**Hand-over note: visit to a builder of packaging and filling machines**

They need a torque limiting safety clutch for the main chain drive. When a pack jams, the drive must let go before the chain or the tooling breaks. They expect to take 400 a year.

**What it fits**
- Shaft: 2 inch (50.8 mm), with a 1/2 x 3/8 x 3 inch key to ASME B17.1. At least 40 mm of plain shaft lies beyond the key, up to the shaft's free end.
- Their sprocket: 100 mm bore, twelve holes for M8 on a 114 mm circle, 250 mm pitch diameter. They can dish it to put the chain in any plane we ask for.
- Their stop switch: an 8 mm wide feeler that reaches 2 mm in. It must be pushed 1.5 mm along the shaft at a trip. They set it with a 0.5 mm gap.

**What it must do**
- Trip at any setting from 400 to 700 Nm, equally in both directions.
- Change setting in steps of 40 Nm or less. One fitter does this on the machine, pulling no more than 200 N on a tool up to 350 mm long. Vibration must not shift the setting.
- Carry no more than 10% of the set torque while slipping. The shaft turns at 100 rpm and runs on for a few turns after a trip.
- Re-engage at one position per turn only, because the machine is timed. They restart at 20 rpm, with no tools or new parts.
- Have no more than 0.1 degree of free play inside the clutch.
- Survive 5,000 trips.

**Limits**
- 155 mm diameter and 125 mm length, to clear the guard.
- 8.5 kg, since one fitter lifts it onto the shaft.
- Splash water and product dust from all sides, but no pressure jets.

We are a precision turning shop. Lots this small will not pay for a die, and we cannot mill hardened steel.

## Design

**From the jam to the loads**

1. **Torque range.** Friction will shift the trip point, so I aim wider than 400 to 700 Nm. The scale is rated at 350 to 875 Nm, and I estimate 360 to 865 Nm for it. At 875 Nm the key carries 875 / 0.0254 = 34.4 kN. Over 76 x 4.25 mm of its side that is 107 MPa, under half the 235 MPa at which even mild steel yields.

**Letting go, and finding the same tooth again**

2. **Balls in seats.** A shear pin needs a new part after each jam. A friction clutch with two faces at 60 mm mean radius, about the most that fits in 155 mm, needs 700 / (2 x 0.3 x 0.06) = 19 kN of clamping. It also keeps dragging at full torque and loses the timing. Spring-loaded balls that climb out of conical seats avoid these faults.

3. **Twenty 8 mm balls on a 57 mm radius, unevenly spaced.** Even spacing would re-engage every 18 degrees. With these angles all balls meet their seats once per turn, and elsewhere seven or more stand on the flat lands. The closest holes are 11 degrees apart, which leaves 2.9 mm of steel between them.

4. **Seat flanks at 50 degrees.** With friction of 0.1, the tangential force is 1.72 times the force on the balls, so 700 Nm needs 700 / (0.057 x 1.72) = 7.1 kN, 6.6 from the springs and the rest from friction in them and the seals. Flanks at 40 degrees would need 10.8 kN. At 60 degrees, friction between 0.06 and 0.12 would move the torque by -20 to +14%, against -15 to +9% here.

5. **A cage that is part of the hub.** A 4.4 mm collar with 8.03 mm holes pushes the balls. Their centres stay inside it from seat to land. The 0.03 mm of play at 57 mm radius is 0.03 degree.

**A spring that weakens as it is pushed**

6. **Falling force.** An ordinary spring holds its force or gains as the balls lift. At 700 Nm it would keep about 6.6 kN on as few as seven balls. That is 940 N each, or 5.3 GPa for an 8 mm ball on a flat, and hardened tracks start to dent at about 4.2 GPa. I therefore use disc springs whose cone height, 3.3 mm, is 2.6 times their 1.25 mm thickness, so the force falls about the flat position. Estimates are 8.2 kN engaged and 1.7 kN tripped at the top of the scale, and 3.3 and 2.8 kN at the bottom.

7. **One pack of six nested discs.** Two packs in series would not share the travel on a falling curve. The discs bear on a 122 mm ledge and an 88 mm ridge, a 17 mm lever. At the nut's inward stop, a trip takes their bore 3.1 mm below the ledge, and 3.5 mm is free there.

**Closing the force loop**

8. **One angular contact bearing, 70 x 100 x 16.** Its outer ring stands 4 mm out of the flange and fits the sprocket's 100 mm bore. Spring force returns through flange, bearing and circlip to the hub. At the 9 kN peak the circlip groove sees 9,000 / 301 mm² = 30 MPa. A second bearing would resist tilting better, but adds 16 mm and makes the clutch 126 mm long. Instead the chain should run through the bearing's pressure centre, which at a 15 degree contact angle lies about 7 mm outside the flange's output face.

9. **The ring that trips the switch.** The thrust ring rests on the balls, lifts 2.2 mm with them, and carries a groove 9.5 mm wide and 2.5 mm deep for the feeler. Three spring pins make it turn with the hub. Its skirt is 5 mm thick. Another 5 mm all round would add 1.0 kg and break the mass limit.

**Setting it and keeping it set**

10. **A nut on M85 x 2.** Twelve lines and the locking screw mark thirteen settings, 24 degrees apart, which cover 1.6 mm of travel. Screwing in lowers the torque, because the springs are on their falling curve. A fitter used to ordinary nuts would turn it the wrong way, so an arrow with a plus sign, engraved in the nut's outer face, points anticlockwise, the way that raises the torque.

11. **Locked by form.** A split nut with a clamp screw would hold by friction and open a leak. Here an M6 screw passes through the nut into one of 24 holes in a lock ring, whose tabs run in flutes of the hub. Steps are 15 degrees, 26 Nm on average. Stops lie 0.2 mm past both ends of the scale.

**Keeping water from the balls**

12. **Seals.** O-rings seal cover to shaft, cover to nut and nut to thrust ring. The skirt turns against the flange only in a trip, at 0.7 m/s, so a PTFE ring runs there with an O-ring behind it. A gasket closes the hub's end, and a copper washer the locking screw.

**How each piece is made**

- Hub: 42CrMo4 bar, turned; cage drilled and reamed; keyway broached through into the end recess; cage and guide nitrided, thread left soft.
- Pressure flange: 16MnCr5 tube, turned, countersunk, case-hardened and ground. The seats are spark-eroded true and polished afterwards, since we cannot mill them hard.
- Thrust ring: 16MnCr5 tube, turned, case-hardened, ground. The raceway is open to the bore for the wheel.
- Ridge ring and lock ring: 42CrMo4 tube, turned, nitrided, ground; the lock ring's tabs are milled.
- Adjusting nut and seal cover: C45 tube, turned, milled, engraved, nickel plated.
- Cover gasket: aramid sheet, laser-cut, so it needs no die.
- Bought: bearing, circlip, balls, shim, pins, screws, seals, washer and key. The disc springs are made to our drawing.

**Order of assembly**

1. Press the bearing into the flange and fit its O-ring and PTFE ring.
2. Press the pins into the hub, press on the flange with its bearing, and fit the circlip.
3. Grease the cage and drop in the balls.
4. Add thrust ring, springs, ridge ring, shim and lock ring.
5. Screw on the nut with its O-ring, using MoS2 paste on thread and pad.
6. Fit gasket, cover, O-rings and eight M6 screws.
7. Calibrate on a torque bench, changing the shim (0.5 to 2 mm) if needed. Fit washer and locking screw, with medium threadlocker.
8. On the machine, hang the sprocket over the shaft, slide the clutch on, and tighten the two set screws in the hub's nose before bolting on the sprocket.

**Check against the brief**

| Target | Verdict |
|---|---|
| 400 to 700 Nm, both ways | To be tested. Estimated 360 to 865 Nm; friction of 0.06 lowers the top to about 720, and 0.12 raises the bottom to about 395 |
| Steps of 40 Nm or less | Met by calculation: 26 Nm on average, under 30 Nm at the steepest |
| Setting stays put | Met: held by screw, hole and tabs, whose play is worth less than 3 Nm; threadlocker keeps the screw from working loose |
| 200 N on a 350 mm tool | To be tested. At 700 Nm, with friction of 0.07 on thread and pad, 6.6 kN x 6.9 mm = 46 Nm; 200 N then needs the hand 230 mm from the nut's axis, and more for the O-rings' drag |
| Slip drag of 10% or less | Missed once per turn, when the balls drop into their seats and must trip again; in between, estimated at 5.5% at most. A brake on the shaft, applied by the stop switch, must end the run-on in less than one turn, before the balls find their seats again, and let go for the 20 rpm restart, when the lifted ring still pushes the switch. Its torque has to be worked out from the inertia of the buyer's drive, and the model still lacks it. Release waits until the buyer confirms that the machine has room for it and can stand so short a stop |
| One position per turn | Met by the ball angles; the 20 rpm restart is to be tested |
| Free play of 0.1 degree | Met: 0.03 |
| Switch push of 1.5 mm | Met: 2.2 - 0.5 = 1.7 mm |
| 155 mm diameter | Met: 140 mm |
| 125 mm length | Met: 110.3 mm over the locking screw, nut fully out |
| 8.5 kg | Met: 7.7 kg calculated |
| Shaft, key and sprocket | Met. Twelve M8 screws of class 10.9 hold 12 x 25 kN x 0.12 x 57 mm = 2,050 Nm by friction, against 875. With the key flush with the hub's nose, the shaft O-ring lies 21 mm beyond it, on the 40 mm of plain shaft |
| 5,000 trips, 100 rpm run-on | To be tested, once the pressure on the lands is below 4.2 GPa; each turn of run-on adds a trip |
| Chain pull, 700 / 0.125 = 5.6 kN | To be tested on the single bearing |
| Splash and dust | To be tested |
| 400 a year without dies or hard milling | Met but for the disc springs: the seats are spark-eroded and the gasket is laser-cut. The spring maker must still be asked whether he can make 2,400 discs a year without a die |

**Weak spots**

- Trip torque depends on friction, so a prototype must confirm the scale.
- Balls press on the lands with up to about 4.4 GPa at the worst angle, slightly above the 4.2 GPa where denting starts. This stays open: another spacing of the balls, or larger ones, must bring it down before release. Long slipping will wear balls and lands, and once per turn the clutch engages and trips again, so the switch must stop the motor and apply the brake.
- A locked setting can lie 12 Nm off a scale mark, because marks and holes have different spacing.
- Tightening the nut lowers the torque, which a fitter may not expect. The arrow on the nut helps only if he looks at it, so the scale's lines, which are drawn bare, must also get their percentages.

design.py (build123d, millimetres) builds the pieces and their assembly, and ends with product, the parts list, where each made piece names the folder of its shop programs. Its other words: bodies: what moves as one, the first standing still; joins: how the copies of a body hold; joints: a tree, each at 0 in the pose drawn; after: joints that move first; holds_by: the pair that keeps a setting, or hand, or load; flexible: thin and springy; stops: copies that meet at the end of a range; followers: pushed along until they touch; springs: their two ends; order: each copy with the way it comes from, and how far; show: about six seconds of the product at work; set: formed after fitting; comes_out: pulls right out; beside: lies by the product; part_of: the larger machine; yearly: how many are made in a year; spec: the ratings, loads, sizes and flows of such a product.

FILE: design.py
"""Sealed ball-detent torque limiting clutch with a keyed hub, 350 to 875 Nm, set to 70 %."""
from math import cos, radians, sin, sqrt, tan

from build123d import *


# The round pieces share one datum: z is measured from the hub's output end, and the keyway lies on +x.
INDEX_AT = -120  # where keyway and locking screw point; the scale's index is painted on at calibration
BORE = 50.8  # H7 for a 2 inch shaft
KEY_L, KEY_W, KEY_H = 76.2, 12.7, 9.5  # ASME B17.1 parallel key, 1/2 x 3/8 inch
KEY_PLACE = (-5.5, -104, 0)
KEYWAY_R = sqrt(BORE**2 - KEY_W**2) / 2 + KEY_H / 2 + 0.15  # ASME B17.1, 3/16 inch deep at the sides and top clearance
# Two cup-point set screws hold the hub endwise, one on the key and one on the shaft, with threadlocker;
# they are drawn backed off, as delivered
SET_SCREW_Z, KEY_SCREW_L, SHAFT_SCREW_L, SHAFT_SCREW_AT = 5.2, 6, 10, 90
SET_HOLES = ((0, KEYWAY_R), (SHAFT_SCREW_AT, BORE / 2))  # angle, and radius at which it breaks through
EDGE, LEAD = 0.5, 2  # edge break; length of a lead-in for seals
ROOT = 0.8  # radius of the inside corners of thrust ring and guide
UNDERCUT, UNDERCUT_W = 0.6, 2  # run-out for the grinding wheel, on the diameter

# Sealed angular contact bearing 71914, ISO 15, its outer ring's thick side against the flange's shoulder;
# that ring stands out as the sprocket's pilot
BEARING_ID, BEARING_OD, BEARING_W, BEARING_Z = 70, 100, 16, 13
INNER_RING_D, OUTER_RING_ID, BEARING_TOP = 80, 91, BEARING_Z + BEARING_W
JOURNAL_D, HOUSING_D = BEARING_ID + 0.02, BEARING_OD - 0.03  # m5 and N6
NOSE_D, HUB_SHOULDER_D = BEARING_ID - 0.2, 78
CLIP_D, CLIP_T, CLIP_GROOVE_W = 67, 2.5, 2.65  # DIN 471 for a 70 shaft
CLIP_Z = BEARING_Z - CLIP_T  # the groove's loaded flank
JOURNAL_Z = CLIP_Z + CLIP_GROOVE_W  # where the journal's lead-in starts

# Pressure flange
FLANGE_D, FLANGE_Z, FLANGE_TOP, FLANGE_ID = 129.5, 17, 39, 93
OUTPUT_N, OUTPUT_D, OUTPUT_CIRCLE, OUTPUT_DEPTH = 12, 8, 114, 12  # ISO 261 M8; screws of class 10.9 hold the sprocket to 2100 Nm
OUTPUT_AT, OUTPUT_CORE, OUTPUT_DRILLED = 8, 6.8, 14

# Detents, greased for life; they engage at one angle only, and elsewhere 7 balls or more stand on lands
BALL_D, BALL_R, STROKE = 8, 57, 2.2
BALL_ANGLES = (0, 20, 40, 51, 71, 82, 102, 115, 152, 164, 175, 186, 213, 239, 256, 267, 281, 310, 321, 340)
RACE_R, RACE_DEPTH, RACE_CENTRE = 4.5, 0.3, BALL_R - 0.1  # the thrust ring's ground raceway, open to its bore for the wheel
BALL_Z = FLANGE_TOP + BALL_D / 2 - STROKE
FLANK, SEAT_BLEND = 50, 2  # polished cones with a rounded run-out, on which a ball presses with 4.1 GPa at 100 %
SEAT_DEPTH = FLANGE_TOP - BALL_Z + BALL_D / 2 / cos(radians(FLANK))  # to the cone's apex
SEAT_R = SEAT_DEPTH / tan(radians(FLANK))
WELL_D, WELL_DEPTH = 4, 4.5  # grease well under each seat

# Hub
HUB_TOP, RECESS_D, RECESS_Z, BORE_TOP = 92.5, 60, 79.5, 76
CAGE_D, CAGE_Z, CAGE_TOP, CAGE_HOLE = 128, 39.4, 43.8, BALL_D + 0.03  # clear of the thrust ring, which rests on the balls alone
PIN_N, PIN_D, PIN_L, PIN_R, PIN_AT = 3, 5, 12, 49, 8  # they make the thrust ring turn with the hub
PIN_ANGLES = [PIN_AT + i * 360 / PIN_N for i in range(PIN_N)]
PIN_BORE, PIN_SLIT, PIN_HOLE = 3, 0.5, 5.8  # ISO 8752 spring pins, tight in the cage and free in the thrust ring
THREAD_D, PITCH, THREAD_Z = 85, 2, 74  # ISO 261 M85 x 2
RELIEF_D, RELIEF_W, THREAD_LEAD = 82, 4, 1.5
FLUTE_N, FLUTE_D, FLUTE_R, FLUTE_AT = 4, 12, 45, 45  # keyways for the lock ring

# Thrust ring
RING_D, RING_Z, RING_TOP = 140, 20, 77
SWITCH_D, SWITCH_Z, SWITCH_TOP, SWITCH_ROOT = 135, 63, 72.5, 0.75  # groove for the limit switch
RING_MOUTH_D = 125.3
SKIRT_ID, WEB_ID, WEB_Z, WEB_TOP = 130, 86, BALL_Z + BALL_D / 2 + 0.01, 53.5
RIM_Z = WEB_Z - RACE_DEPTH  # the web's face outside the raceway
GUIDE_D, GUIDE_TOP, GUIDE_LEAD = WEB_ID - 0.04, 56, 1.3  # its nitrided and ground guide on the hub

# One pack of nested, slotted disc springs on the falling part of its curve, centred on the hub by its tongues
SPRING_N, SPRING_OD, SPRING_ID, SPRING_T, SPRING_Z = 6, 124.5, 85.4, 1.25, 57
SPRING_RING_ID, SPRING_CONE = 94, 3.3  # the closed ring outside the slots, and that ring's free cone height
SPRING_SLOT_N, SPRING_SLOT_W = 24, 5  # narrower than the tongues, which thus always lie on each other
LEDGE_D, RIDGE_D, SPRING_RISE = 122, 88, 0.3  # where the pack bears, and how far it is from flat at 70 %
SPRING_TOP = SPRING_Z + SPRING_N * SPRING_T + SPRING_RISE
LAND, BACK_OFF, DISH = 0.2, 0.2, 0.1  # ridge and ledge touch it at an edge, so the lever arm stays the same
ROOM_D, ROOM_Z, ROOM_TOP = 126.2, 59, 65.5
LEDGE = ((ROOM_D, ROOM_Z), (ROOM_D, SPRING_Z - DISH, ROOT), (SPRING_OD, SPRING_Z - DISH), (LEDGE_D, SPRING_Z), (LEDGE_D, WEB_TOP, ROOT))
# At 40, 70 and 100 % the pack gives 3.3, 5.9 and 8.2 kN engaged, and 2.8, 1.0 and 1.7 kN tripped.
# Its tension is 1260 MPa at most, and swings by 815 MPa at most in a trip (DIN 2092).
# Trip torque = (1.06 x force + 150 N of seal drag) x BALL_R x 1.72, at a friction of 0.1 in pack, seats and cage.

# Ridge ring, under a DIN 988 shim of 0.5 to 2 in steps of 0.1, chosen at calibration to take up the stack's tolerances
RIDGE_ID, RIDGE_OD, RIDGE_ROOT_D, RIDGE_ROOT_Z, SHIM_Z = 85.2, 98, 91, 66.3, 68
SHIM_ID, SHIM_OD, SHIM_T = 90, 110, 1
SHIM_PILOT_D, SHIM_PILOT_TOP = SHIM_ID - 0.2, SHIM_Z + 0.4

# Lock ring; the nut bears on its narrow pad, which has MoS2 paste like the thread
LOCK_D, LOCK_Z, LOCK_FACE, LOCK_TOP = 112, SHIM_Z + SHIM_T, 73.7, 74
LOCK_PAD_D, LOCK_PAD_ROOT_D = 92, 93
LOCK_N, LOCK_HOLE = 24, 6.6
TAB_D, TAB_FILLET, WINDOW_D = 11.5, 3.5, 88

# Adjusting nut
NUT_D, NUT_TOP, NUT_BORE = 125, 105, 84
NUT_Z, NUT_RECESS_D = 69, 114
NUT_RELIEF_D, NUT_RELIEF_Z = 85.6, 89
LIP_D, LIP_Z, LIP_TOP = 81.6, 93.8, 95.8  # outward stop, against the cover
SLOT_N, SLOT_W, SLOT_L, SLOT_FLOOR, SLOT_MOUTH = 8, 10, 16, 58, 61.9  # for a DIN 1810 hook wrench
LOCK_R = 50
LOCK_SCREW_L, LOCK_THREAD_L = 35, 9  # it goes in with medium threadlocker
WASHER_ID, WASHER_OD, WASHER_T = 6.2, 9.9, 1  # DIN 7603 A, seals the locking screw's hole
WASHER_SEAT, WASHER_SUNK = 10.1, 0.7  # it stands proud, so that the head bears on it alone
WASHER_Z = NUT_TOP - WASHER_SUNK
SCALE_N, SCALE_STEP, SCALE_R = 13, 24, 48.5  # 40 to 100 % in steps of 5
SCALE_TICKS = ((45, SCALE_R), (56, 59))
SCALE_HALF = (SCALE_N - 1) * SCALE_STEP / 2
SCALE_ANGLES = [i * SCALE_STEP - SCALE_HALF for i in range(SCALE_N) if i != SCALE_N // 2]  # the screw marks 70 %
INDEX_N, INDEX_TICK = 4, (41, 47)
# An arrow and a plus sign, in the scale's gap, show which way raises the torque; x points outward, y anticlockwise
ARROW = ((-0.5, -8), (0.5, -8), (0.5, 0), (2.5, 0), (0, 5), (-2.5, 0), (-0.5, 0))
ARROW_R, ARROW_AT, PLUS_AT, PLUS_L, PLUS_W = 53, 180, 190, 4, 1
LINE_DEPTH, TICK_DEPTH = 0.2, 0.5  # 90 degree engraving
NUT_TRAVEL = PITCH * SCALE_HALF / 360 + 0.2  # the stops lie two steps of the shim past the scale's ends
NUT_TURN = round(360 * NUT_TRAVEL / PITCH)
FLUTE_Z = LOCK_Z - NUT_TRAVEL  # stops the nut before it blocks the springs

# Seal cover
COVER_D, COVER_ID, COVER_TOP, COVER_EDGE, COVER_TICK = 83.7, 51, 103.7, 0.3, (36, 43)
SPIGOT_D, SPIGOT_Z = RECESS_D - 0.1, 91.5
GASKET_T, GASKET_OD, GASKET_ID, GASKET_HOLE = 0.5, 81.2, 60.3, 6.2  # shuts bore and screw holes off from the springs' room
COVER_Z = HUB_TOP + GASKET_T
NECK_D, NECK_TOP = 81.2, LIP_TOP + NUT_TRAVEL  # room for the nut's lip
SCREW_N, SCREW_D, SCREW_L, SCREW_CIRCLE, SCREW_AT = 8, 6, 20, 72, 22.5
SCREW_ANGLES = [SCREW_AT + i * 360 / SCREW_N for i in range(SCREW_N)]
SCREW_HOLE, SCREW_CORE, SCREW_TAPPED, SCREW_DRILLED = 6.4, 5, 12, 15  # sealant on the threads and under the heads

# O-rings: bore, cord, groove's floor diameter, groove's width, middle plane
SHAFT_SEAL = (50, 2.5, 54.8, 3.3, 97.4)
COVER_SEAL = (80, 2, 80.6, 2.8, 100.4)
NUT_SEAL = (120, 2.5, 121, 3.3, 72)
FLANGE_SEAL = (124, 1.8, 125.1, 2.2, 33)  # it lies still, and presses the rotary seal against the skirt
ROTARY_ID, ROTARY_W = 128.1, 2  # PTFE ring, on which the skirt turns and slides in a trip

DOWN = (Align.CENTER, Align.CENTER, Align.MAX)
UP = (Align.CENTER, Align.CENTER, Align.MIN)


def polar(r, angle, z=0):
    return r * cos(radians(angle)), r * sin(radians(angle)), z


def radial(r, angle):
    """A place on a set screw's axis, with z pointing outward."""
    return Rot(Z=angle) * Pos(r, 0, SET_SCREW_Z) * Rot(Y=90)


def tapped(start, end):
    return {"male": False, "d": SCREW_D, "pitch": 1, "from": polar(*start), "to": polar(*end)}


def turned(*section):
    """A body of revolution from its half section, given as (diameter, z) or (diameter, z, corner radius)."""
    with BuildPart(mode=Mode.PRIVATE) as body:
        with BuildSketch(Plane.XZ) as half:
            Polygon(*[(d / 2, z) for d, z, *_ in section], align=None)
            for d, z, r in (corner for corner in section if len(corner) == 3):
                fillet(half.vertices().sort_by_distance((d / 2, z))[0], r)
        revolve(axis=Axis.Z)
    return body.part


def band(d1, d2, z1, z2):
    return turned((d1, z1), (d2, z1), (d2, z2), (d1, z2))


def seal_groove(seal, face_d):
    _, _, floor, width, z = seal
    return band(floor, face_d, z - width / 2, z + width / 2)


def tick(span, z, depth):
    """What a 90 degree engraver takes out along +x."""
    with BuildPart(mode=Mode.PRIVATE) as cut:
        with BuildSketch(Plane.YZ.offset(span[0])):
            Polygon((-depth, z), (0, z - depth), (depth, z), align=None)
        extrude(amount=span[1] - span[0])
        with Locations(*[(r, 0, z) for r in span]):
            Cone(0, depth, depth, align=DOWN)
    return cut.part


def make_hub():
    with BuildPart() as hub:
        add(turned((BORE + 2, 0), (NOSE_D - 2, 0), (NOSE_D, 1), (NOSE_D, JOURNAL_Z), (JOURNAL_D, JOURNAL_Z + EDGE),
                   (JOURNAL_D, BEARING_TOP), (HUB_SHOULDER_D, BEARING_TOP), (HUB_SHOULDER_D, CAGE_Z - 2),
                   (HUB_SHOULDER_D + 4, CAGE_Z), (CAGE_D, CAGE_Z), (CAGE_D, CAGE_TOP), (GUIDE_D, CAGE_TOP, ROOT),
                   (GUIDE_D, GUIDE_TOP - GUIDE_LEAD), (THREAD_D, GUIDE_TOP), (THREAD_D, HUB_TOP - THREAD_LEAD),
                   (THREAD_D - 2 * THREAD_LEAD, HUB_TOP), (RECESS_D, HUB_TOP), (RECESS_D, RECESS_Z),
                   (BORE, BORE_TOP), (BORE, 1)))
        add(band(CLIP_D, JOURNAL_D, CLIP_Z, JOURNAL_Z), mode=Mode.SUBTRACT)
        add(band(JOURNAL_D - UNDERCUT, JOURNAL_D, BEARING_TOP - UNDERCUT_W, BEARING_TOP), mode=Mode.SUBTRACT)
        add(band(RELIEF_D, THREAD_D, THREAD_Z - RELIEF_W, THREAD_Z), mode=Mode.SUBTRACT)
        with Locations(*[polar(BALL_R, a, CAGE_TOP) for a in BALL_ANGLES]):
            Hole(CAGE_HOLE / 2)
        with Locations(*[polar(PIN_R, a, CAGE_TOP) for a in PIN_ANGLES]):
            Hole(PIN_D / 2)
        with Locations((0, 0, HUB_TOP)):
            with PolarLocations(SCREW_CIRCLE / 2, SCREW_N, SCREW_AT):
                Hole(SCREW_D / 2, SCREW_TAPPED)
                Hole(SCREW_CORE / 2, SCREW_DRILLED)
            with PolarLocations(FLUTE_R, FLUTE_N, FLUTE_AT):
                Hole(FLUTE_D / 2, HUB_TOP - FLUTE_Z)
        with BuildSketch():
            RectangleRounded(KEYWAY_R, KEY_W, EDGE, align=(Align.MIN, Align.CENTER))
        extrude(amount=HUB_TOP, mode=Mode.SUBTRACT)
        with Locations(*[radial(0, a) for a, _ in SET_HOLES]):
            Cylinder(SCREW_D / 2, NOSE_D, align=UP, mode=Mode.SUBTRACT)
    return hub.part


def make_pressure_flange():
    with BuildPart() as flange:
        add(turned((HOUSING_D + 2 * EDGE, FLANGE_Z), (FLANGE_D - 2 * EDGE, FLANGE_Z), (FLANGE_D, FLANGE_Z + EDGE),
                   (FLANGE_D, FLANGE_TOP - EDGE), (FLANGE_D - 2 * EDGE, FLANGE_TOP), (FLANGE_ID, FLANGE_TOP),
                   (FLANGE_ID, BEARING_TOP), (HOUSING_D, BEARING_TOP), (HOUSING_D, FLANGE_Z + EDGE)))
        add(band(HOUSING_D, HOUSING_D + UNDERCUT, BEARING_TOP - UNDERCUT_W, BEARING_TOP), mode=Mode.SUBTRACT)
        add(seal_groove(FLANGE_SEAL, FLANGE_D), mode=Mode.SUBTRACT)
        with Locations(*[polar(BALL_R, a, FLANGE_TOP) for a in BALL_ANGLES]):
            CounterSinkHole(WELL_D / 2, SEAT_R, WELL_DEPTH, 180 - 2 * FLANK)
        fillet(flange.edges(Select.LAST).group_by(Axis.Z)[-1], SEAT_BLEND)
        with Locations((0, 0, FLANGE_Z)), PolarLocations(OUTPUT_CIRCLE / 2, OUTPUT_N, OUTPUT_AT):
            Cylinder(OUTPUT_D / 2, OUTPUT_DEPTH, align=UP, mode=Mode.SUBTRACT)
            Cylinder(OUTPUT_CORE / 2, OUTPUT_DRILLED, align=UP, mode=Mode.SUBTRACT)
    return flange.part


def make_thrust_ring():
    with BuildPart() as ring:
        add(turned((SKIRT_ID + 2 * EDGE, RING_Z), (RING_D, RING_Z), (RING_D, SWITCH_Z), (SWITCH_D, SWITCH_Z, SWITCH_ROOT),
                   (SWITCH_D, SWITCH_TOP, SWITCH_ROOT), (RING_D, SWITCH_TOP), (RING_D, RING_TOP),
                   (RING_MOUTH_D + 2 * EDGE, RING_TOP), (RING_MOUTH_D, RING_TOP - LEAD), (RING_MOUTH_D, ROOM_TOP),
                   *LEDGE, (WEB_ID + 2 * EDGE, WEB_TOP), (WEB_ID, WEB_TOP - EDGE), (WEB_ID, WEB_Z + EDGE),
                   (WEB_ID + 2 * (EDGE + RACE_DEPTH), RIM_Z), (SKIRT_ID, RIM_Z, ROOT), (SKIRT_ID, RING_Z + LEAD)))
        chamfer(ring.edges().filter_by(GeomType.CIRCLE).group_by(SortBy.RADIUS)[-1], EDGE)
        race_d = 2 * (RACE_CENTRE + RACE_R)
        add(turned((0, FLANGE_TOP), (race_d, FLANGE_TOP), (race_d, WEB_Z, RACE_R), (0, WEB_Z)), mode=Mode.SUBTRACT)
        with Locations(*[polar(PIN_R, a, WEB_TOP) for a in PIN_ANGLES]):
            Hole(PIN_HOLE / 2)
    return ring.part


def make_ridge_ring():
    return turned((RIDGE_ID, SPRING_TOP + BACK_OFF), (RIDGE_D - 2 * LAND, SPRING_TOP), (RIDGE_D, SPRING_TOP),
                  (RIDGE_ROOT_D, RIDGE_ROOT_Z), (RIDGE_OD, RIDGE_ROOT_Z), (RIDGE_OD, SHIM_Z), (SHIM_PILOT_D, SHIM_Z),
                  (SHIM_PILOT_D, SHIM_PILOT_TOP), (RIDGE_ID, SHIM_PILOT_TOP))


def lock_window():
    """The lock ring's opening, with the tabs that run in the hub's flutes."""
    with BuildSketch(mode=Mode.PRIVATE) as window:
        Circle(WINDOW_D / 2)
        with PolarLocations(FLUTE_R, FLUTE_N, FLUTE_AT):
            Circle(TAB_D / 2, mode=Mode.SUBTRACT)
        fillet(window.vertices(), TAB_FILLET)
    return window.sketch


def make_lock_ring():
    with BuildPart() as ring:
        add(turned((0, LOCK_Z), (LOCK_D, LOCK_Z), (LOCK_D, LOCK_FACE), (LOCK_PAD_ROOT_D, LOCK_FACE), (LOCK_PAD_D, LOCK_TOP), (0, LOCK_TOP)))
        with BuildSketch(Plane.XY.offset(LOCK_Z)):
            add(lock_window())
        extrude(amount=LOCK_TOP - LOCK_Z, mode=Mode.SUBTRACT)
        with Locations((0, 0, LOCK_TOP)), PolarLocations(LOCK_R, LOCK_N):
            Hole(LOCK_HOLE / 2)
    return ring.part


def wrench_slot():
    """One slot on +x, with its chamfered mouth."""
    with BuildPart(mode=Mode.PRIVATE) as slot:
        for x, taper in ((SLOT_FLOOR, 0), (SLOT_MOUTH, -45)):
            with BuildSketch(Plane.YZ.offset(x)), Locations((0, NUT_TOP)):
                SlotOverall(2 * SLOT_L, SLOT_W, rotation=90)
            extrude(amount=NUT_D / 2 + EDGE - x, taper=taper)
    return slot.part


def make_adjusting_nut():
    with BuildPart() as nut:
        add(turned((NUT_RECESS_D, NUT_Z), (NUT_D - 2 * EDGE, NUT_Z), (NUT_D, NUT_Z + EDGE), (NUT_D, NUT_TOP - EDGE),
                   (NUT_D - 2 * EDGE, NUT_TOP), (NUT_BORE + 2 * EDGE, NUT_TOP), (NUT_BORE, NUT_TOP - 2 * EDGE),
                   (NUT_BORE, LIP_TOP), (LIP_D, LIP_TOP), (LIP_D, LIP_Z), (THREAD_D, LIP_Z), (THREAD_D, LOCK_TOP),
                   (NUT_RECESS_D, LOCK_TOP)))
        add(band(THREAD_D, NUT_RELIEF_D, NUT_RELIEF_Z, LIP_Z), mode=Mode.SUBTRACT)
        add(seal_groove(NUT_SEAL, NUT_D), mode=Mode.SUBTRACT)
        slot = wrench_slot()
        with PolarLocations(0, SLOT_N):
            add(slot, mode=Mode.SUBTRACT)
        with Locations((LOCK_R, 0, NUT_TOP)):
            CounterBoreHole(SCREW_D / 2, LOCK_HOLE / 2, NUT_TOP - LOCK_TOP - LOCK_THREAD_L)
            Hole(WASHER_SEAT / 2, WASHER_SUNK)
        add(turned((2 * (SCALE_R - LINE_DEPTH), NUT_TOP), (2 * SCALE_R, NUT_TOP - LINE_DEPTH),
                   (2 * (SCALE_R + LINE_DEPTH), NUT_TOP)), mode=Mode.SUBTRACT)
        lines = [tick(span, NUT_TOP, LINE_DEPTH) for span in SCALE_TICKS]
        with Locations(*[Rot(Z=a) for a in SCALE_ANGLES]):
            add(lines, mode=Mode.SUBTRACT)
        index = tick(INDEX_TICK, NUT_TOP, TICK_DEPTH)
        with PolarLocations(0, INDEX_N):
            add(index, mode=Mode.SUBTRACT)
        with BuildSketch(Plane.XY.offset(NUT_TOP)):
            with PolarLocations(ARROW_R, 1, ARROW_AT):
                Polygon(*ARROW, align=None)
            with PolarLocations(ARROW_R, 1, PLUS_AT):
                Rectangle(PLUS_L, PLUS_W)
                Rectangle(PLUS_W, PLUS_L)
        extrude(amount=-LINE_DEPTH, mode=Mode.SUBTRACT)
    return nut.part


def make_seal_cover():
    with BuildPart() as cover:
        add(turned((COVER_ID, SPIGOT_Z), (SPIGOT_D, SPIGOT_Z), (SPIGOT_D, COVER_Z), (NECK_D, COVER_Z),
                   (NECK_D, NECK_TOP), (COVER_D, NECK_TOP), (COVER_D, COVER_TOP), (COVER_ID + 2 * COVER_EDGE, COVER_TOP),
                   (COVER_ID, COVER_TOP - COVER_EDGE)))
        add(seal_groove(SHAFT_SEAL, COVER_ID), mode=Mode.SUBTRACT)
        add(seal_groove(COVER_SEAL, COVER_D), mode=Mode.SUBTRACT)
        with Locations((0, 0, COVER_TOP)), PolarLocations(SCREW_CIRCLE / 2, SCREW_N, SCREW_AT):
            Hole(SCREW_HOLE / 2)
        mark = tick(COVER_TICK, COVER_TOP, TICK_DEPTH)
        with PolarLocations(0, LOCK_N):  # one over each hole of the lock ring
            add(mark, mode=Mode.SUBTRACT)
    return cover.part


def make_cover_gasket():
    with BuildPart() as gasket:
        with BuildSketch():
            Circle(GASKET_OD / 2)
            Circle(GASKET_ID / 2, mode=Mode.SUBTRACT)
            with PolarLocations(SCREW_CIRCLE / 2, SCREW_N, SCREW_AT):
                Circle(GASKET_HOLE / 2, mode=Mode.SUBTRACT)
        extrude(amount=GASKET_T)
    return gasket.part


def make_sealing_washer():
    return band(WASHER_ID, WASHER_OD, 0, WASHER_T)


def make_key():
    with BuildPart() as key:
        with BuildSketch(Plane.YZ):
            RectangleRounded(KEY_W, KEY_H, EDGE, align=(Align.CENTER, Align.MIN))
        extrude(amount=KEY_L / 2, both=True)
    return key.part


def make_inner_ring():
    return band(BEARING_ID, INNER_RING_D, 0, BEARING_W)


def make_outer_ring():
    """With its balls and seals, which lie 0.3 below the faces."""
    with BuildPart() as ring:
        add(band(OUTER_RING_ID, BEARING_OD, 0, BEARING_W))
        add(band(INNER_RING_D + 0.1, OUTER_RING_ID, 0.3, BEARING_W - 0.3))
    return ring.part


def make_circlip():
    with BuildPart() as clip:
        with BuildSketch():
            with Locations((-1.5, 0)):
                Circle(CLIP_D / 2 + 5.1)
            with Locations((CLIP_D / 2 + 2.7, 0)):
                RectangleRounded(10, 20, 3)
            Circle(CLIP_D / 2, mode=Mode.SUBTRACT)
            with Locations((CLIP_D / 2 + 3.5, 0)):
                Rectangle(12, 5, mode=Mode.SUBTRACT)
                with GridLocations(0, 12, 1, 2):
                    Circle(1.5, mode=Mode.SUBTRACT)
        extrude(amount=-CLIP_T)
    return clip.part


def make_ball():
    with BuildPart() as ball:
        Sphere(BALL_D / 2)
    return ball.part


def make_disc_spring():
    """As it is fitted, pressed nearly flat; z = 0 lies on the ledge."""
    inner, outer = [SPRING_RISE * (LEDGE_D - d) / (LEDGE_D - RIDGE_D) for d in (SPRING_ID, SPRING_OD)]
    with BuildPart() as disc:
        add(turned((SPRING_ID, inner), (SPRING_OD, outer), (SPRING_OD, outer + SPRING_T), (SPRING_ID, inner + SPRING_T)))
        with BuildSketch(), PolarLocations(SPRING_ID / 2, SPRING_SLOT_N):
            SlotOverall(SPRING_RING_ID - SPRING_ID, SPRING_SLOT_W)
        extrude(amount=2 * SPRING_T, mode=Mode.SUBTRACT)
    return disc.part


def make_shim():
    return band(SHIM_ID, SHIM_OD, 0, SHIM_T)


def make_rotary_seal():
    return band(ROTARY_ID, SKIRT_ID, -ROTARY_W / 2, ROTARY_W / 2)


def make_drive_pin():
    """As it is fitted; 5.5 across when free."""
    with BuildPart() as pin:
        Cylinder(PIN_D / 2, PIN_L, align=UP)
        chamfer(pin.edges().filter_by(GeomType.CIRCLE), EDGE)
        with BuildSketch():
            Circle(PIN_BORE / 2)
            Rectangle(PIN_D, PIN_SLIT, align=(Align.MIN, Align.CENTER))
        extrude(amount=PIN_L, mode=Mode.SUBTRACT)
    return pin.part


def make_set_screw(length):
    with BuildPart() as screw:
        Cylinder(SCREW_D / 2, length, align=DOWN)
        chamfer(screw.edges().sort_by(Axis.Z)[0], 1.5)
        with Locations((0, 0, -length)):
            Cone(1.4, 0, 0.8, align=UP, mode=Mode.SUBTRACT)  # cup point
        with BuildSketch():
            RegularPolygon(1.5, 6, major_radius=False)
        extrude(amount=-length / 3, mode=Mode.SUBTRACT)
    return screw.part


def make_o_ring(seal, stretched=True):
    """As it lies in its groove, before it is squeezed."""
    bore, cord = seal[2] if stretched else seal[0], seal[1]
    with BuildPart() as ring:
        Torus((bore + cord) / 2, cord / 2)
    return ring.part


def make_cover_screw():
    with BuildPart() as screw:
        Cylinder(5, 6, align=UP)
        chamfer(screw.edges().sort_by(Axis.Z)[-1], EDGE)
        with BuildSketch():
            with PolarLocations(5, 40):
                Rectangle(0.35, 0.35, rotation=45)
        extrude(amount=4.8, mode=Mode.SUBTRACT)  # knurl
        with BuildSketch(Plane.XY.offset(6)):
            RegularPolygon(2.5, 6, major_radius=False)
        extrude(amount=-3.3, mode=Mode.SUBTRACT)
        with Locations((0, 0, 6)):
            Cone(2.4, 3.1, 0.4, align=DOWN, mode=Mode.SUBTRACT)  # the socket's countersunk mouth
        Cylinder(SCREW_D / 2, SCREW_L, align=DOWN)
    return screw.part


def make_locking_screw():
    with BuildPart() as screw:
        with BuildSketch():
            RegularPolygon(5, 6, major_radius=False)
        extrude(amount=4)
        add(turned((10, 4), (12, 3.4), (12, 4)), mode=Mode.SUBTRACT)
        Cylinder(SCREW_D / 2, LOCK_SCREW_L, align=DOWN)
    return screw.part


if __name__ == "__main__":
    ball, pin, spring, screw = make_ball(), make_drive_pin(), make_disc_spring(), make_cover_screw()
    index = Rot(Z=INDEX_AT)
    assembly = Compound(children=[
        index * make_hub(),  # Hub-1
        *[index * Rot(Z=a) * Pos(PIN_R, 0, CAGE_Z) * pin for a in PIN_ANGLES],  # Drive pin
        index * radial(KEYWAY_R + KEY_SCREW_L, 0) * make_set_screw(KEY_SCREW_L),  # Key set screw-1
        index * radial(BORE / 2 + SHAFT_SCREW_L, SHAFT_SCREW_AT) * make_set_screw(SHAFT_SCREW_L),  # Shaft set screw-1
        index * make_pressure_flange(),  # Pressure flange-1
        Location((0, 0, BEARING_Z)) * make_inner_ring(),  # Bearing inner ring-1
        Location((0, 0, BEARING_Z)) * make_outer_ring(),  # Bearing outer ring-1
        Location((0, 0, BEARING_Z)) * make_circlip(),  # Circlip-1
        *[Location(polar(BALL_R, INDEX_AT + a, BALL_Z)) * ball for a in BALL_ANGLES],  # Ball
        index * make_thrust_ring(),  # Thrust ring-1
        *[Location((0, 0, SPRING_Z + i * SPRING_T)) * spring for i in range(SPRING_N)],  # Disc spring
        index * make_ridge_ring(),  # Ridge ring-1
        Location((0, 0, SHIM_Z)) * make_shim(),  # Shim-1
        index * make_lock_ring(),  # Lock ring-1
        index * make_adjusting_nut(),  # Adjusting nut-1
        Location(polar(LOCK_R, INDEX_AT, WASHER_Z + WASHER_T), 22) * make_locking_screw(),  # Locking screw-1
        index * Pos(LOCK_R, 0, WASHER_Z) * make_sealing_washer(),  # Sealing washer-1
        index * Pos(Z=HUB_TOP) * make_cover_gasket(),  # Cover gasket-1
        index * make_seal_cover(),  # Seal cover-1
        *[index * Pos(Z=COVER_TOP) * place * screw for place in PolarLocations(SCREW_CIRCLE / 2, SCREW_N, SCREW_AT)],  # Cover screw
        Location((0, 0, SHAFT_SEAL[4])) * make_o_ring(SHAFT_SEAL, stretched=False),  # Shaft O-ring-1
        Location((0, 0, COVER_SEAL[4])) * make_o_ring(COVER_SEAL),  # Cover O-ring-1
        Location((0, 0, NUT_SEAL[4])) * make_o_ring(NUT_SEAL),  # Nut O-ring-1
        Location((0, 0, FLANGE_SEAL[4])) * make_o_ring(FLANGE_SEAL),  # Flange O-ring-1
        Location((0, 0, FLANGE_SEAL[4])) * make_rotary_seal(),  # Rotary seal-1
        Location(KEY_PLACE) * make_key(),  # Key-1
    ])

BALLS = [f"Ball-{i + 1}" for i in range(len(BALL_ANGLES))]
PINS = [f"Drive pin-{i + 1}" for i in range(PIN_N)]
SPRINGS = [f"Disc spring-{i + 1}" for i in range(SPRING_N)]
BEARING = {"bought": "angular contact ball bearing 71914, 70 x 100 x 16, sealed", "material": "bearing steel 100Cr6", "finish": "steel"}
AXIS = {"at": [0, 0, 0], "axis": [0, 0, 1]}
ABOVE, BELOW = {"from": [0, 0, 1]}, {"from": [0, 0, -1]}

product = {
    "name": "Torque limiting safety clutch",
    "yearly": 400,
    "part_of": "chain drive of a packaging machine",
    "pieces": {
        "Hub": {"folder": "hub", "material": "alloy steel 42CrMo4", "finish": "blackened steel",
                "threads": [{"male": True, "d": THREAD_D, "pitch": PITCH, "from": [0, 0, HUB_TOP], "to": [0, 0, THREAD_Z]},
                            *[tapped((SCREW_CIRCLE / 2, a, HUB_TOP), (SCREW_CIRCLE / 2, a, HUB_TOP - SCREW_TAPPED)) for a in SCREW_ANGLES],
                            *[tapped((NOSE_D / 2, a, SET_SCREW_Z), (r, a, SET_SCREW_Z)) for a, r in SET_HOLES]]},
        "Pressure flange": {"folder": "pressure_flange", "material": "case-hardening steel 16MnCr5", "finish": "nickel"},
        "Thrust ring": {"folder": "thrust_ring", "material": "case-hardening steel 16MnCr5", "finish": "nickel"},
        "Ridge ring": {"folder": "ridge_ring", "material": "alloy steel 42CrMo4", "finish": "blackened steel"},
        "Lock ring": {"folder": "lock_ring", "material": "alloy steel 42CrMo4", "finish": "blackened steel"},
        "Adjusting nut": {"folder": "adjusting_nut", "material": "steel C45", "finish": "nickel",
                          "threads": [{"male": False, "d": THREAD_D, "pitch": PITCH, "from": [0, 0, LOCK_TOP], "to": [0, 0, NUT_RELIEF_Z]},
                                      tapped((LOCK_R, 0, LOCK_TOP + LOCK_THREAD_L), (LOCK_R, 0, LOCK_TOP))]},
        "Seal cover": {"folder": "seal_cover", "material": "steel C45", "finish": "nickel"},
        "Cover gasket": {"folder": "cover_gasket", "material": "aramid paper", "finish": "card"},  # NBR-bound aramid gasket sheet
        "Sealing washer": {"bought": "sealing washer DIN 7603 A 6 x 10 x 1", "material": "copper", "finish": "copper"},
        "Key": {"bought": "parallel key ASME B17.1 1/2 x 3/8 x 3 in", "material": "steel C45", "finish": "zinc steel"},
        "Bearing inner ring": {**BEARING, "grams": 130},
        "Bearing outer ring": {**BEARING, "grams": 210},
        "Circlip": {"bought": f"circlip DIN 471 {BEARING_ID} x {CLIP_T}", "material": "spring steel", "finish": "blackened steel", "flexible": True},
        "Ball": {"bought": f"BALL {BALL_D}"},
        # A spring maker supplies these to the clutch maker's drawing, preset and in packs sorted by their force curve;
        # they are no catalogue size
        "Disc spring": {"bought": f"disc spring {SPRING_OD} x {SPRING_RING_ID} x {SPRING_T}, cone height {SPRING_CONE}, slotted, tongues to {SPRING_ID}",
                        "material": "spring steel", "finish": "blackened steel"},
        "Shim": {"bought": f"shim ring DIN 988 {SHIM_ID} x {SHIM_OD} x {SHIM_T}", "material": "steel DC01", "finish": "steel"},
        "Drive pin": {"bought": f"spring pin ISO 8752 {PIN_D} x {PIN_L}", "material": "spring steel", "finish": "blackened steel"},
        **{f"{name} set screw": {"bought": f"cup point set screw ISO 4029 M{SCREW_D}x{length}", "material": "alloy steel 42CrMo4", "finish": "zinc steel",
                                 "threads": [{"male": True, "d": SCREW_D, "pitch": 1, "from": [0, 0, 0], "to": [0, 0, -length]}]}
           for name, length in (("Key", KEY_SCREW_L), ("Shaft", SHAFT_SCREW_L))},
        "Rotary seal": {"bought": f"PTFE rotary glide ring for a {SKIRT_ID} bore, groove {FLANGE_SEAL[2]} x {FLANGE_SEAL[3]}",
                        "material": "PTFE", "finish": "dark grey plastic", "flexible": True},
        "Locking screw": {"bought": f"ISO4017 M{SCREW_D}x{LOCK_SCREW_L}", "finish": "zinc steel"},
        "Cover screw": {"bought": f"ISO4762 M{SCREW_D}x{SCREW_L}", "finish": "zinc steel"},
        **{f"{name} O-ring": {"bought": f"ORING {seal[0]}x{seal[1]}", "material": "rubber NBR", "finish": "black rubber"}
           for name, seal in (("Shaft", SHAFT_SEAL), ("Cover", COVER_SEAL), ("Nut", NUT_SEAL), ("Flange", FLANGE_SEAL))},
    },
    "bodies": {
        "hub": ["Hub-1"],
        "flange": ["Pressure flange-1", "Bearing outer ring-1", "Flange O-ring-1", "Rotary seal-1"],
        **{f"ball {i}": [copy] for i, copy in enumerate(BALLS, 1)},
        "ring": ["Thrust ring-1"],
        "ridge ring": ["Ridge ring-1", "Shim-1"],
        "lock ring": ["Lock ring-1"],
        "nut": ["Adjusting nut-1", "Nut O-ring-1", "Sealing washer-1"],
        "locking screw": ["Locking screw-1"],
    },
    "joins": [["Bearing inner ring-1", "Hub-1", "press"], ["Bearing outer ring-1", "Pressure flange-1", "press"],
              ["Circlip-1", "Hub-1", "snap"], *[[copy, "Hub-1", "press"] for copy in PINS]],
    "joints": [
        {"name": "slip", "type": "hinge", "on": "hub", "moves": "flange", **AXIS},
        *[{"name": f"climb {i}", "type": "slide", "on": "hub", "moves": f"ball {i}", **AXIS, "at": polar(BALL_R, INDEX_AT + a, BALL_Z),
           "range": [0, STROKE]} for i, a in enumerate(BALL_ANGLES, 1)],
        {"name": "trip", "type": "slide", "on": "hub", "moves": "ring", **AXIS, "range": [0, STROKE]},
        # From stop to stop; with the cover taken off, the nut unscrews altogether
        {"name": "set", "type": "screw", "on": "hub", "moves": "nut", **AXIS, "pitch": PITCH, "range": [-NUT_TURN, NUT_TURN],
         "after": {"unlock": 1800}, "holds_by": ["Locking screw-1", "Lock ring-1"]},
        {"name": "preload", "type": "slide", "on": "hub", "moves": "lock ring", **AXIS, "range": [-NUT_TRAVEL, NUT_TRAVEL]},
        {"name": "ridge", "type": "slide", "on": "hub", "moves": "ridge ring", **AXIS, "range": [-NUT_TRAVEL, NUT_TRAVEL]},
        {"name": "unlock", "type": "screw", "on": "nut", "moves": "locking screw", **AXIS, "at": polar(LOCK_R, INDEX_AT, NUT_TOP),
         "pitch": 1, "range": [0, 17 * 360], "comes_out": True},
    ],
    "stops": [{"joint": "set", "at": NUT_TURN, "between": ["Adjusting nut-1", "Seal cover-1"]},
              {"joint": "preload", "at": -NUT_TRAVEL, "between": ["Lock ring-1", "Hub-1"]}],
    # While the ring is held up, a ball over a wrong seat is free, and drops in only by its weight
    "followers": [*[{"joint": f"climb {i}", "between": [copy, "Pressure flange-1"], "toward": -1} for i, copy in enumerate(BALLS, 1)],
                  {"joint": "trip", "between": ["Thrust ring-1", *BALLS], "toward": -1},
                  {"joint": "preload", "between": ["Lock ring-1", "Adjusting nut-1"], "toward": 1},
                  {"joint": "ridge", "between": ["Shim-1", "Lock ring-1"], "toward": 1}],
    # The discs work in parallel as one pack, from the ledge at their rim to the ridge at their bore
    "springs": [{"copy": copy, "from": ["ring", [0, 0, SPRING_Z]], "to": ["ridge ring", [0, 0, SPRING_TOP]]} for copy in SPRINGS],
    "order": [
        {"put": ["Hub-1"]},
        {"put": PINS, **ABOVE, "travel": 60},
        {"group": "output", "steps": [{"put": ["Pressure flange-1"]},
                                      {"put": ["Bearing inner ring-1", "Bearing outer ring-1"], **BELOW, "travel": 25},
                                      {"put": ["Flange O-ring-1"], **ABOVE, "travel": 20},
                                      {"put": ["Rotary seal-1"], **ABOVE, "travel": 26}]},
        {"put": ["@output"], **BELOW, "travel": 50},
        {"put": ["Circlip-1"], **BELOW, "travel": 90},
        {"put": BALLS, **ABOVE, "travel": 60},
        {"put": ["Thrust ring-1"], **ABOVE, "travel": 110},
        *[{"put": [copy], **ABOVE, "travel": 150 + 10 * i} for i, copy in enumerate(SPRINGS)],
        {"put": ["Ridge ring-1"], **ABOVE, "travel": 207},
        {"put": ["Shim-1"], **ABOVE, "travel": 213},
        {"put": ["Lock ring-1"], **ABOVE, "travel": 219},
        {"group": "nut", "steps": [{"put": ["Adjusting nut-1"]}, {"put": ["Nut O-ring-1"], **BELOW, "travel": 15}]},
        {"put": ["@nut"], **ABOVE, "travel": 245},
        {"put": ["Cover gasket-1"], **ABOVE, "travel": 268},
        {"group": "cover", "steps": [{"put": ["Seal cover-1"]}, {"put": ["Cover O-ring-1", "Shaft O-ring-1"], **ABOVE, "travel": 15}]},
        {"put": ["@cover"], **ABOVE, "travel": 280},
        {"put": [f"Cover screw-{i + 1}" for i in range(SCREW_N)], **ABOVE, "travel": 320},
        {"put": ["Sealing washer-1"], **ABOVE, "travel": 268},
        {"put": ["Locking screw-1"], **ABOVE, "travel": 320},
        {"put": ["Key set screw-1"], "from": polar(1, INDEX_AT), "travel": 20},
        {"put": ["Shaft set screw-1"], "from": polar(1, INDEX_AT + SHAFT_SCREW_AT), "travel": 20},
        {"put": ["Key-1"], "from": [0, -1, 0], "travel": 20},
    ],
    "show": [{"move": {"slip": 6}, "seconds": 1}, {"move": {"slip": 354}, "seconds": 1.5}, {"move": {"slip": 360}, "seconds": 0.7},
             {"move": {"unlock": 1800}, "seconds": 1}, {"move": {"set": 120}, "seconds": 1.3}, {"move": {"unlock": 0}, "seconds": 1}],
    "beside": ["Key-1"],
    "spec": {"mates": [["Hub-1", "keyed hub 2 in"], ["Pressure flange-1", f"PCD {OUTPUT_CIRCLE}"]],
             "size": [RING_D, None, NUT_TOP + 5], "grams": 7700,
             "loads": [{"joint": "slip", "newton_metres": 875},
                       {"on": "Pressure flange-1", "newtons": 15600, "way": [0, 0, -1]},  # proof load; the springs' peak is 9 kN
                       {"on": "Adjusting nut-1", "newtons": 15600, "way": [0, 0, 1]}]},
}
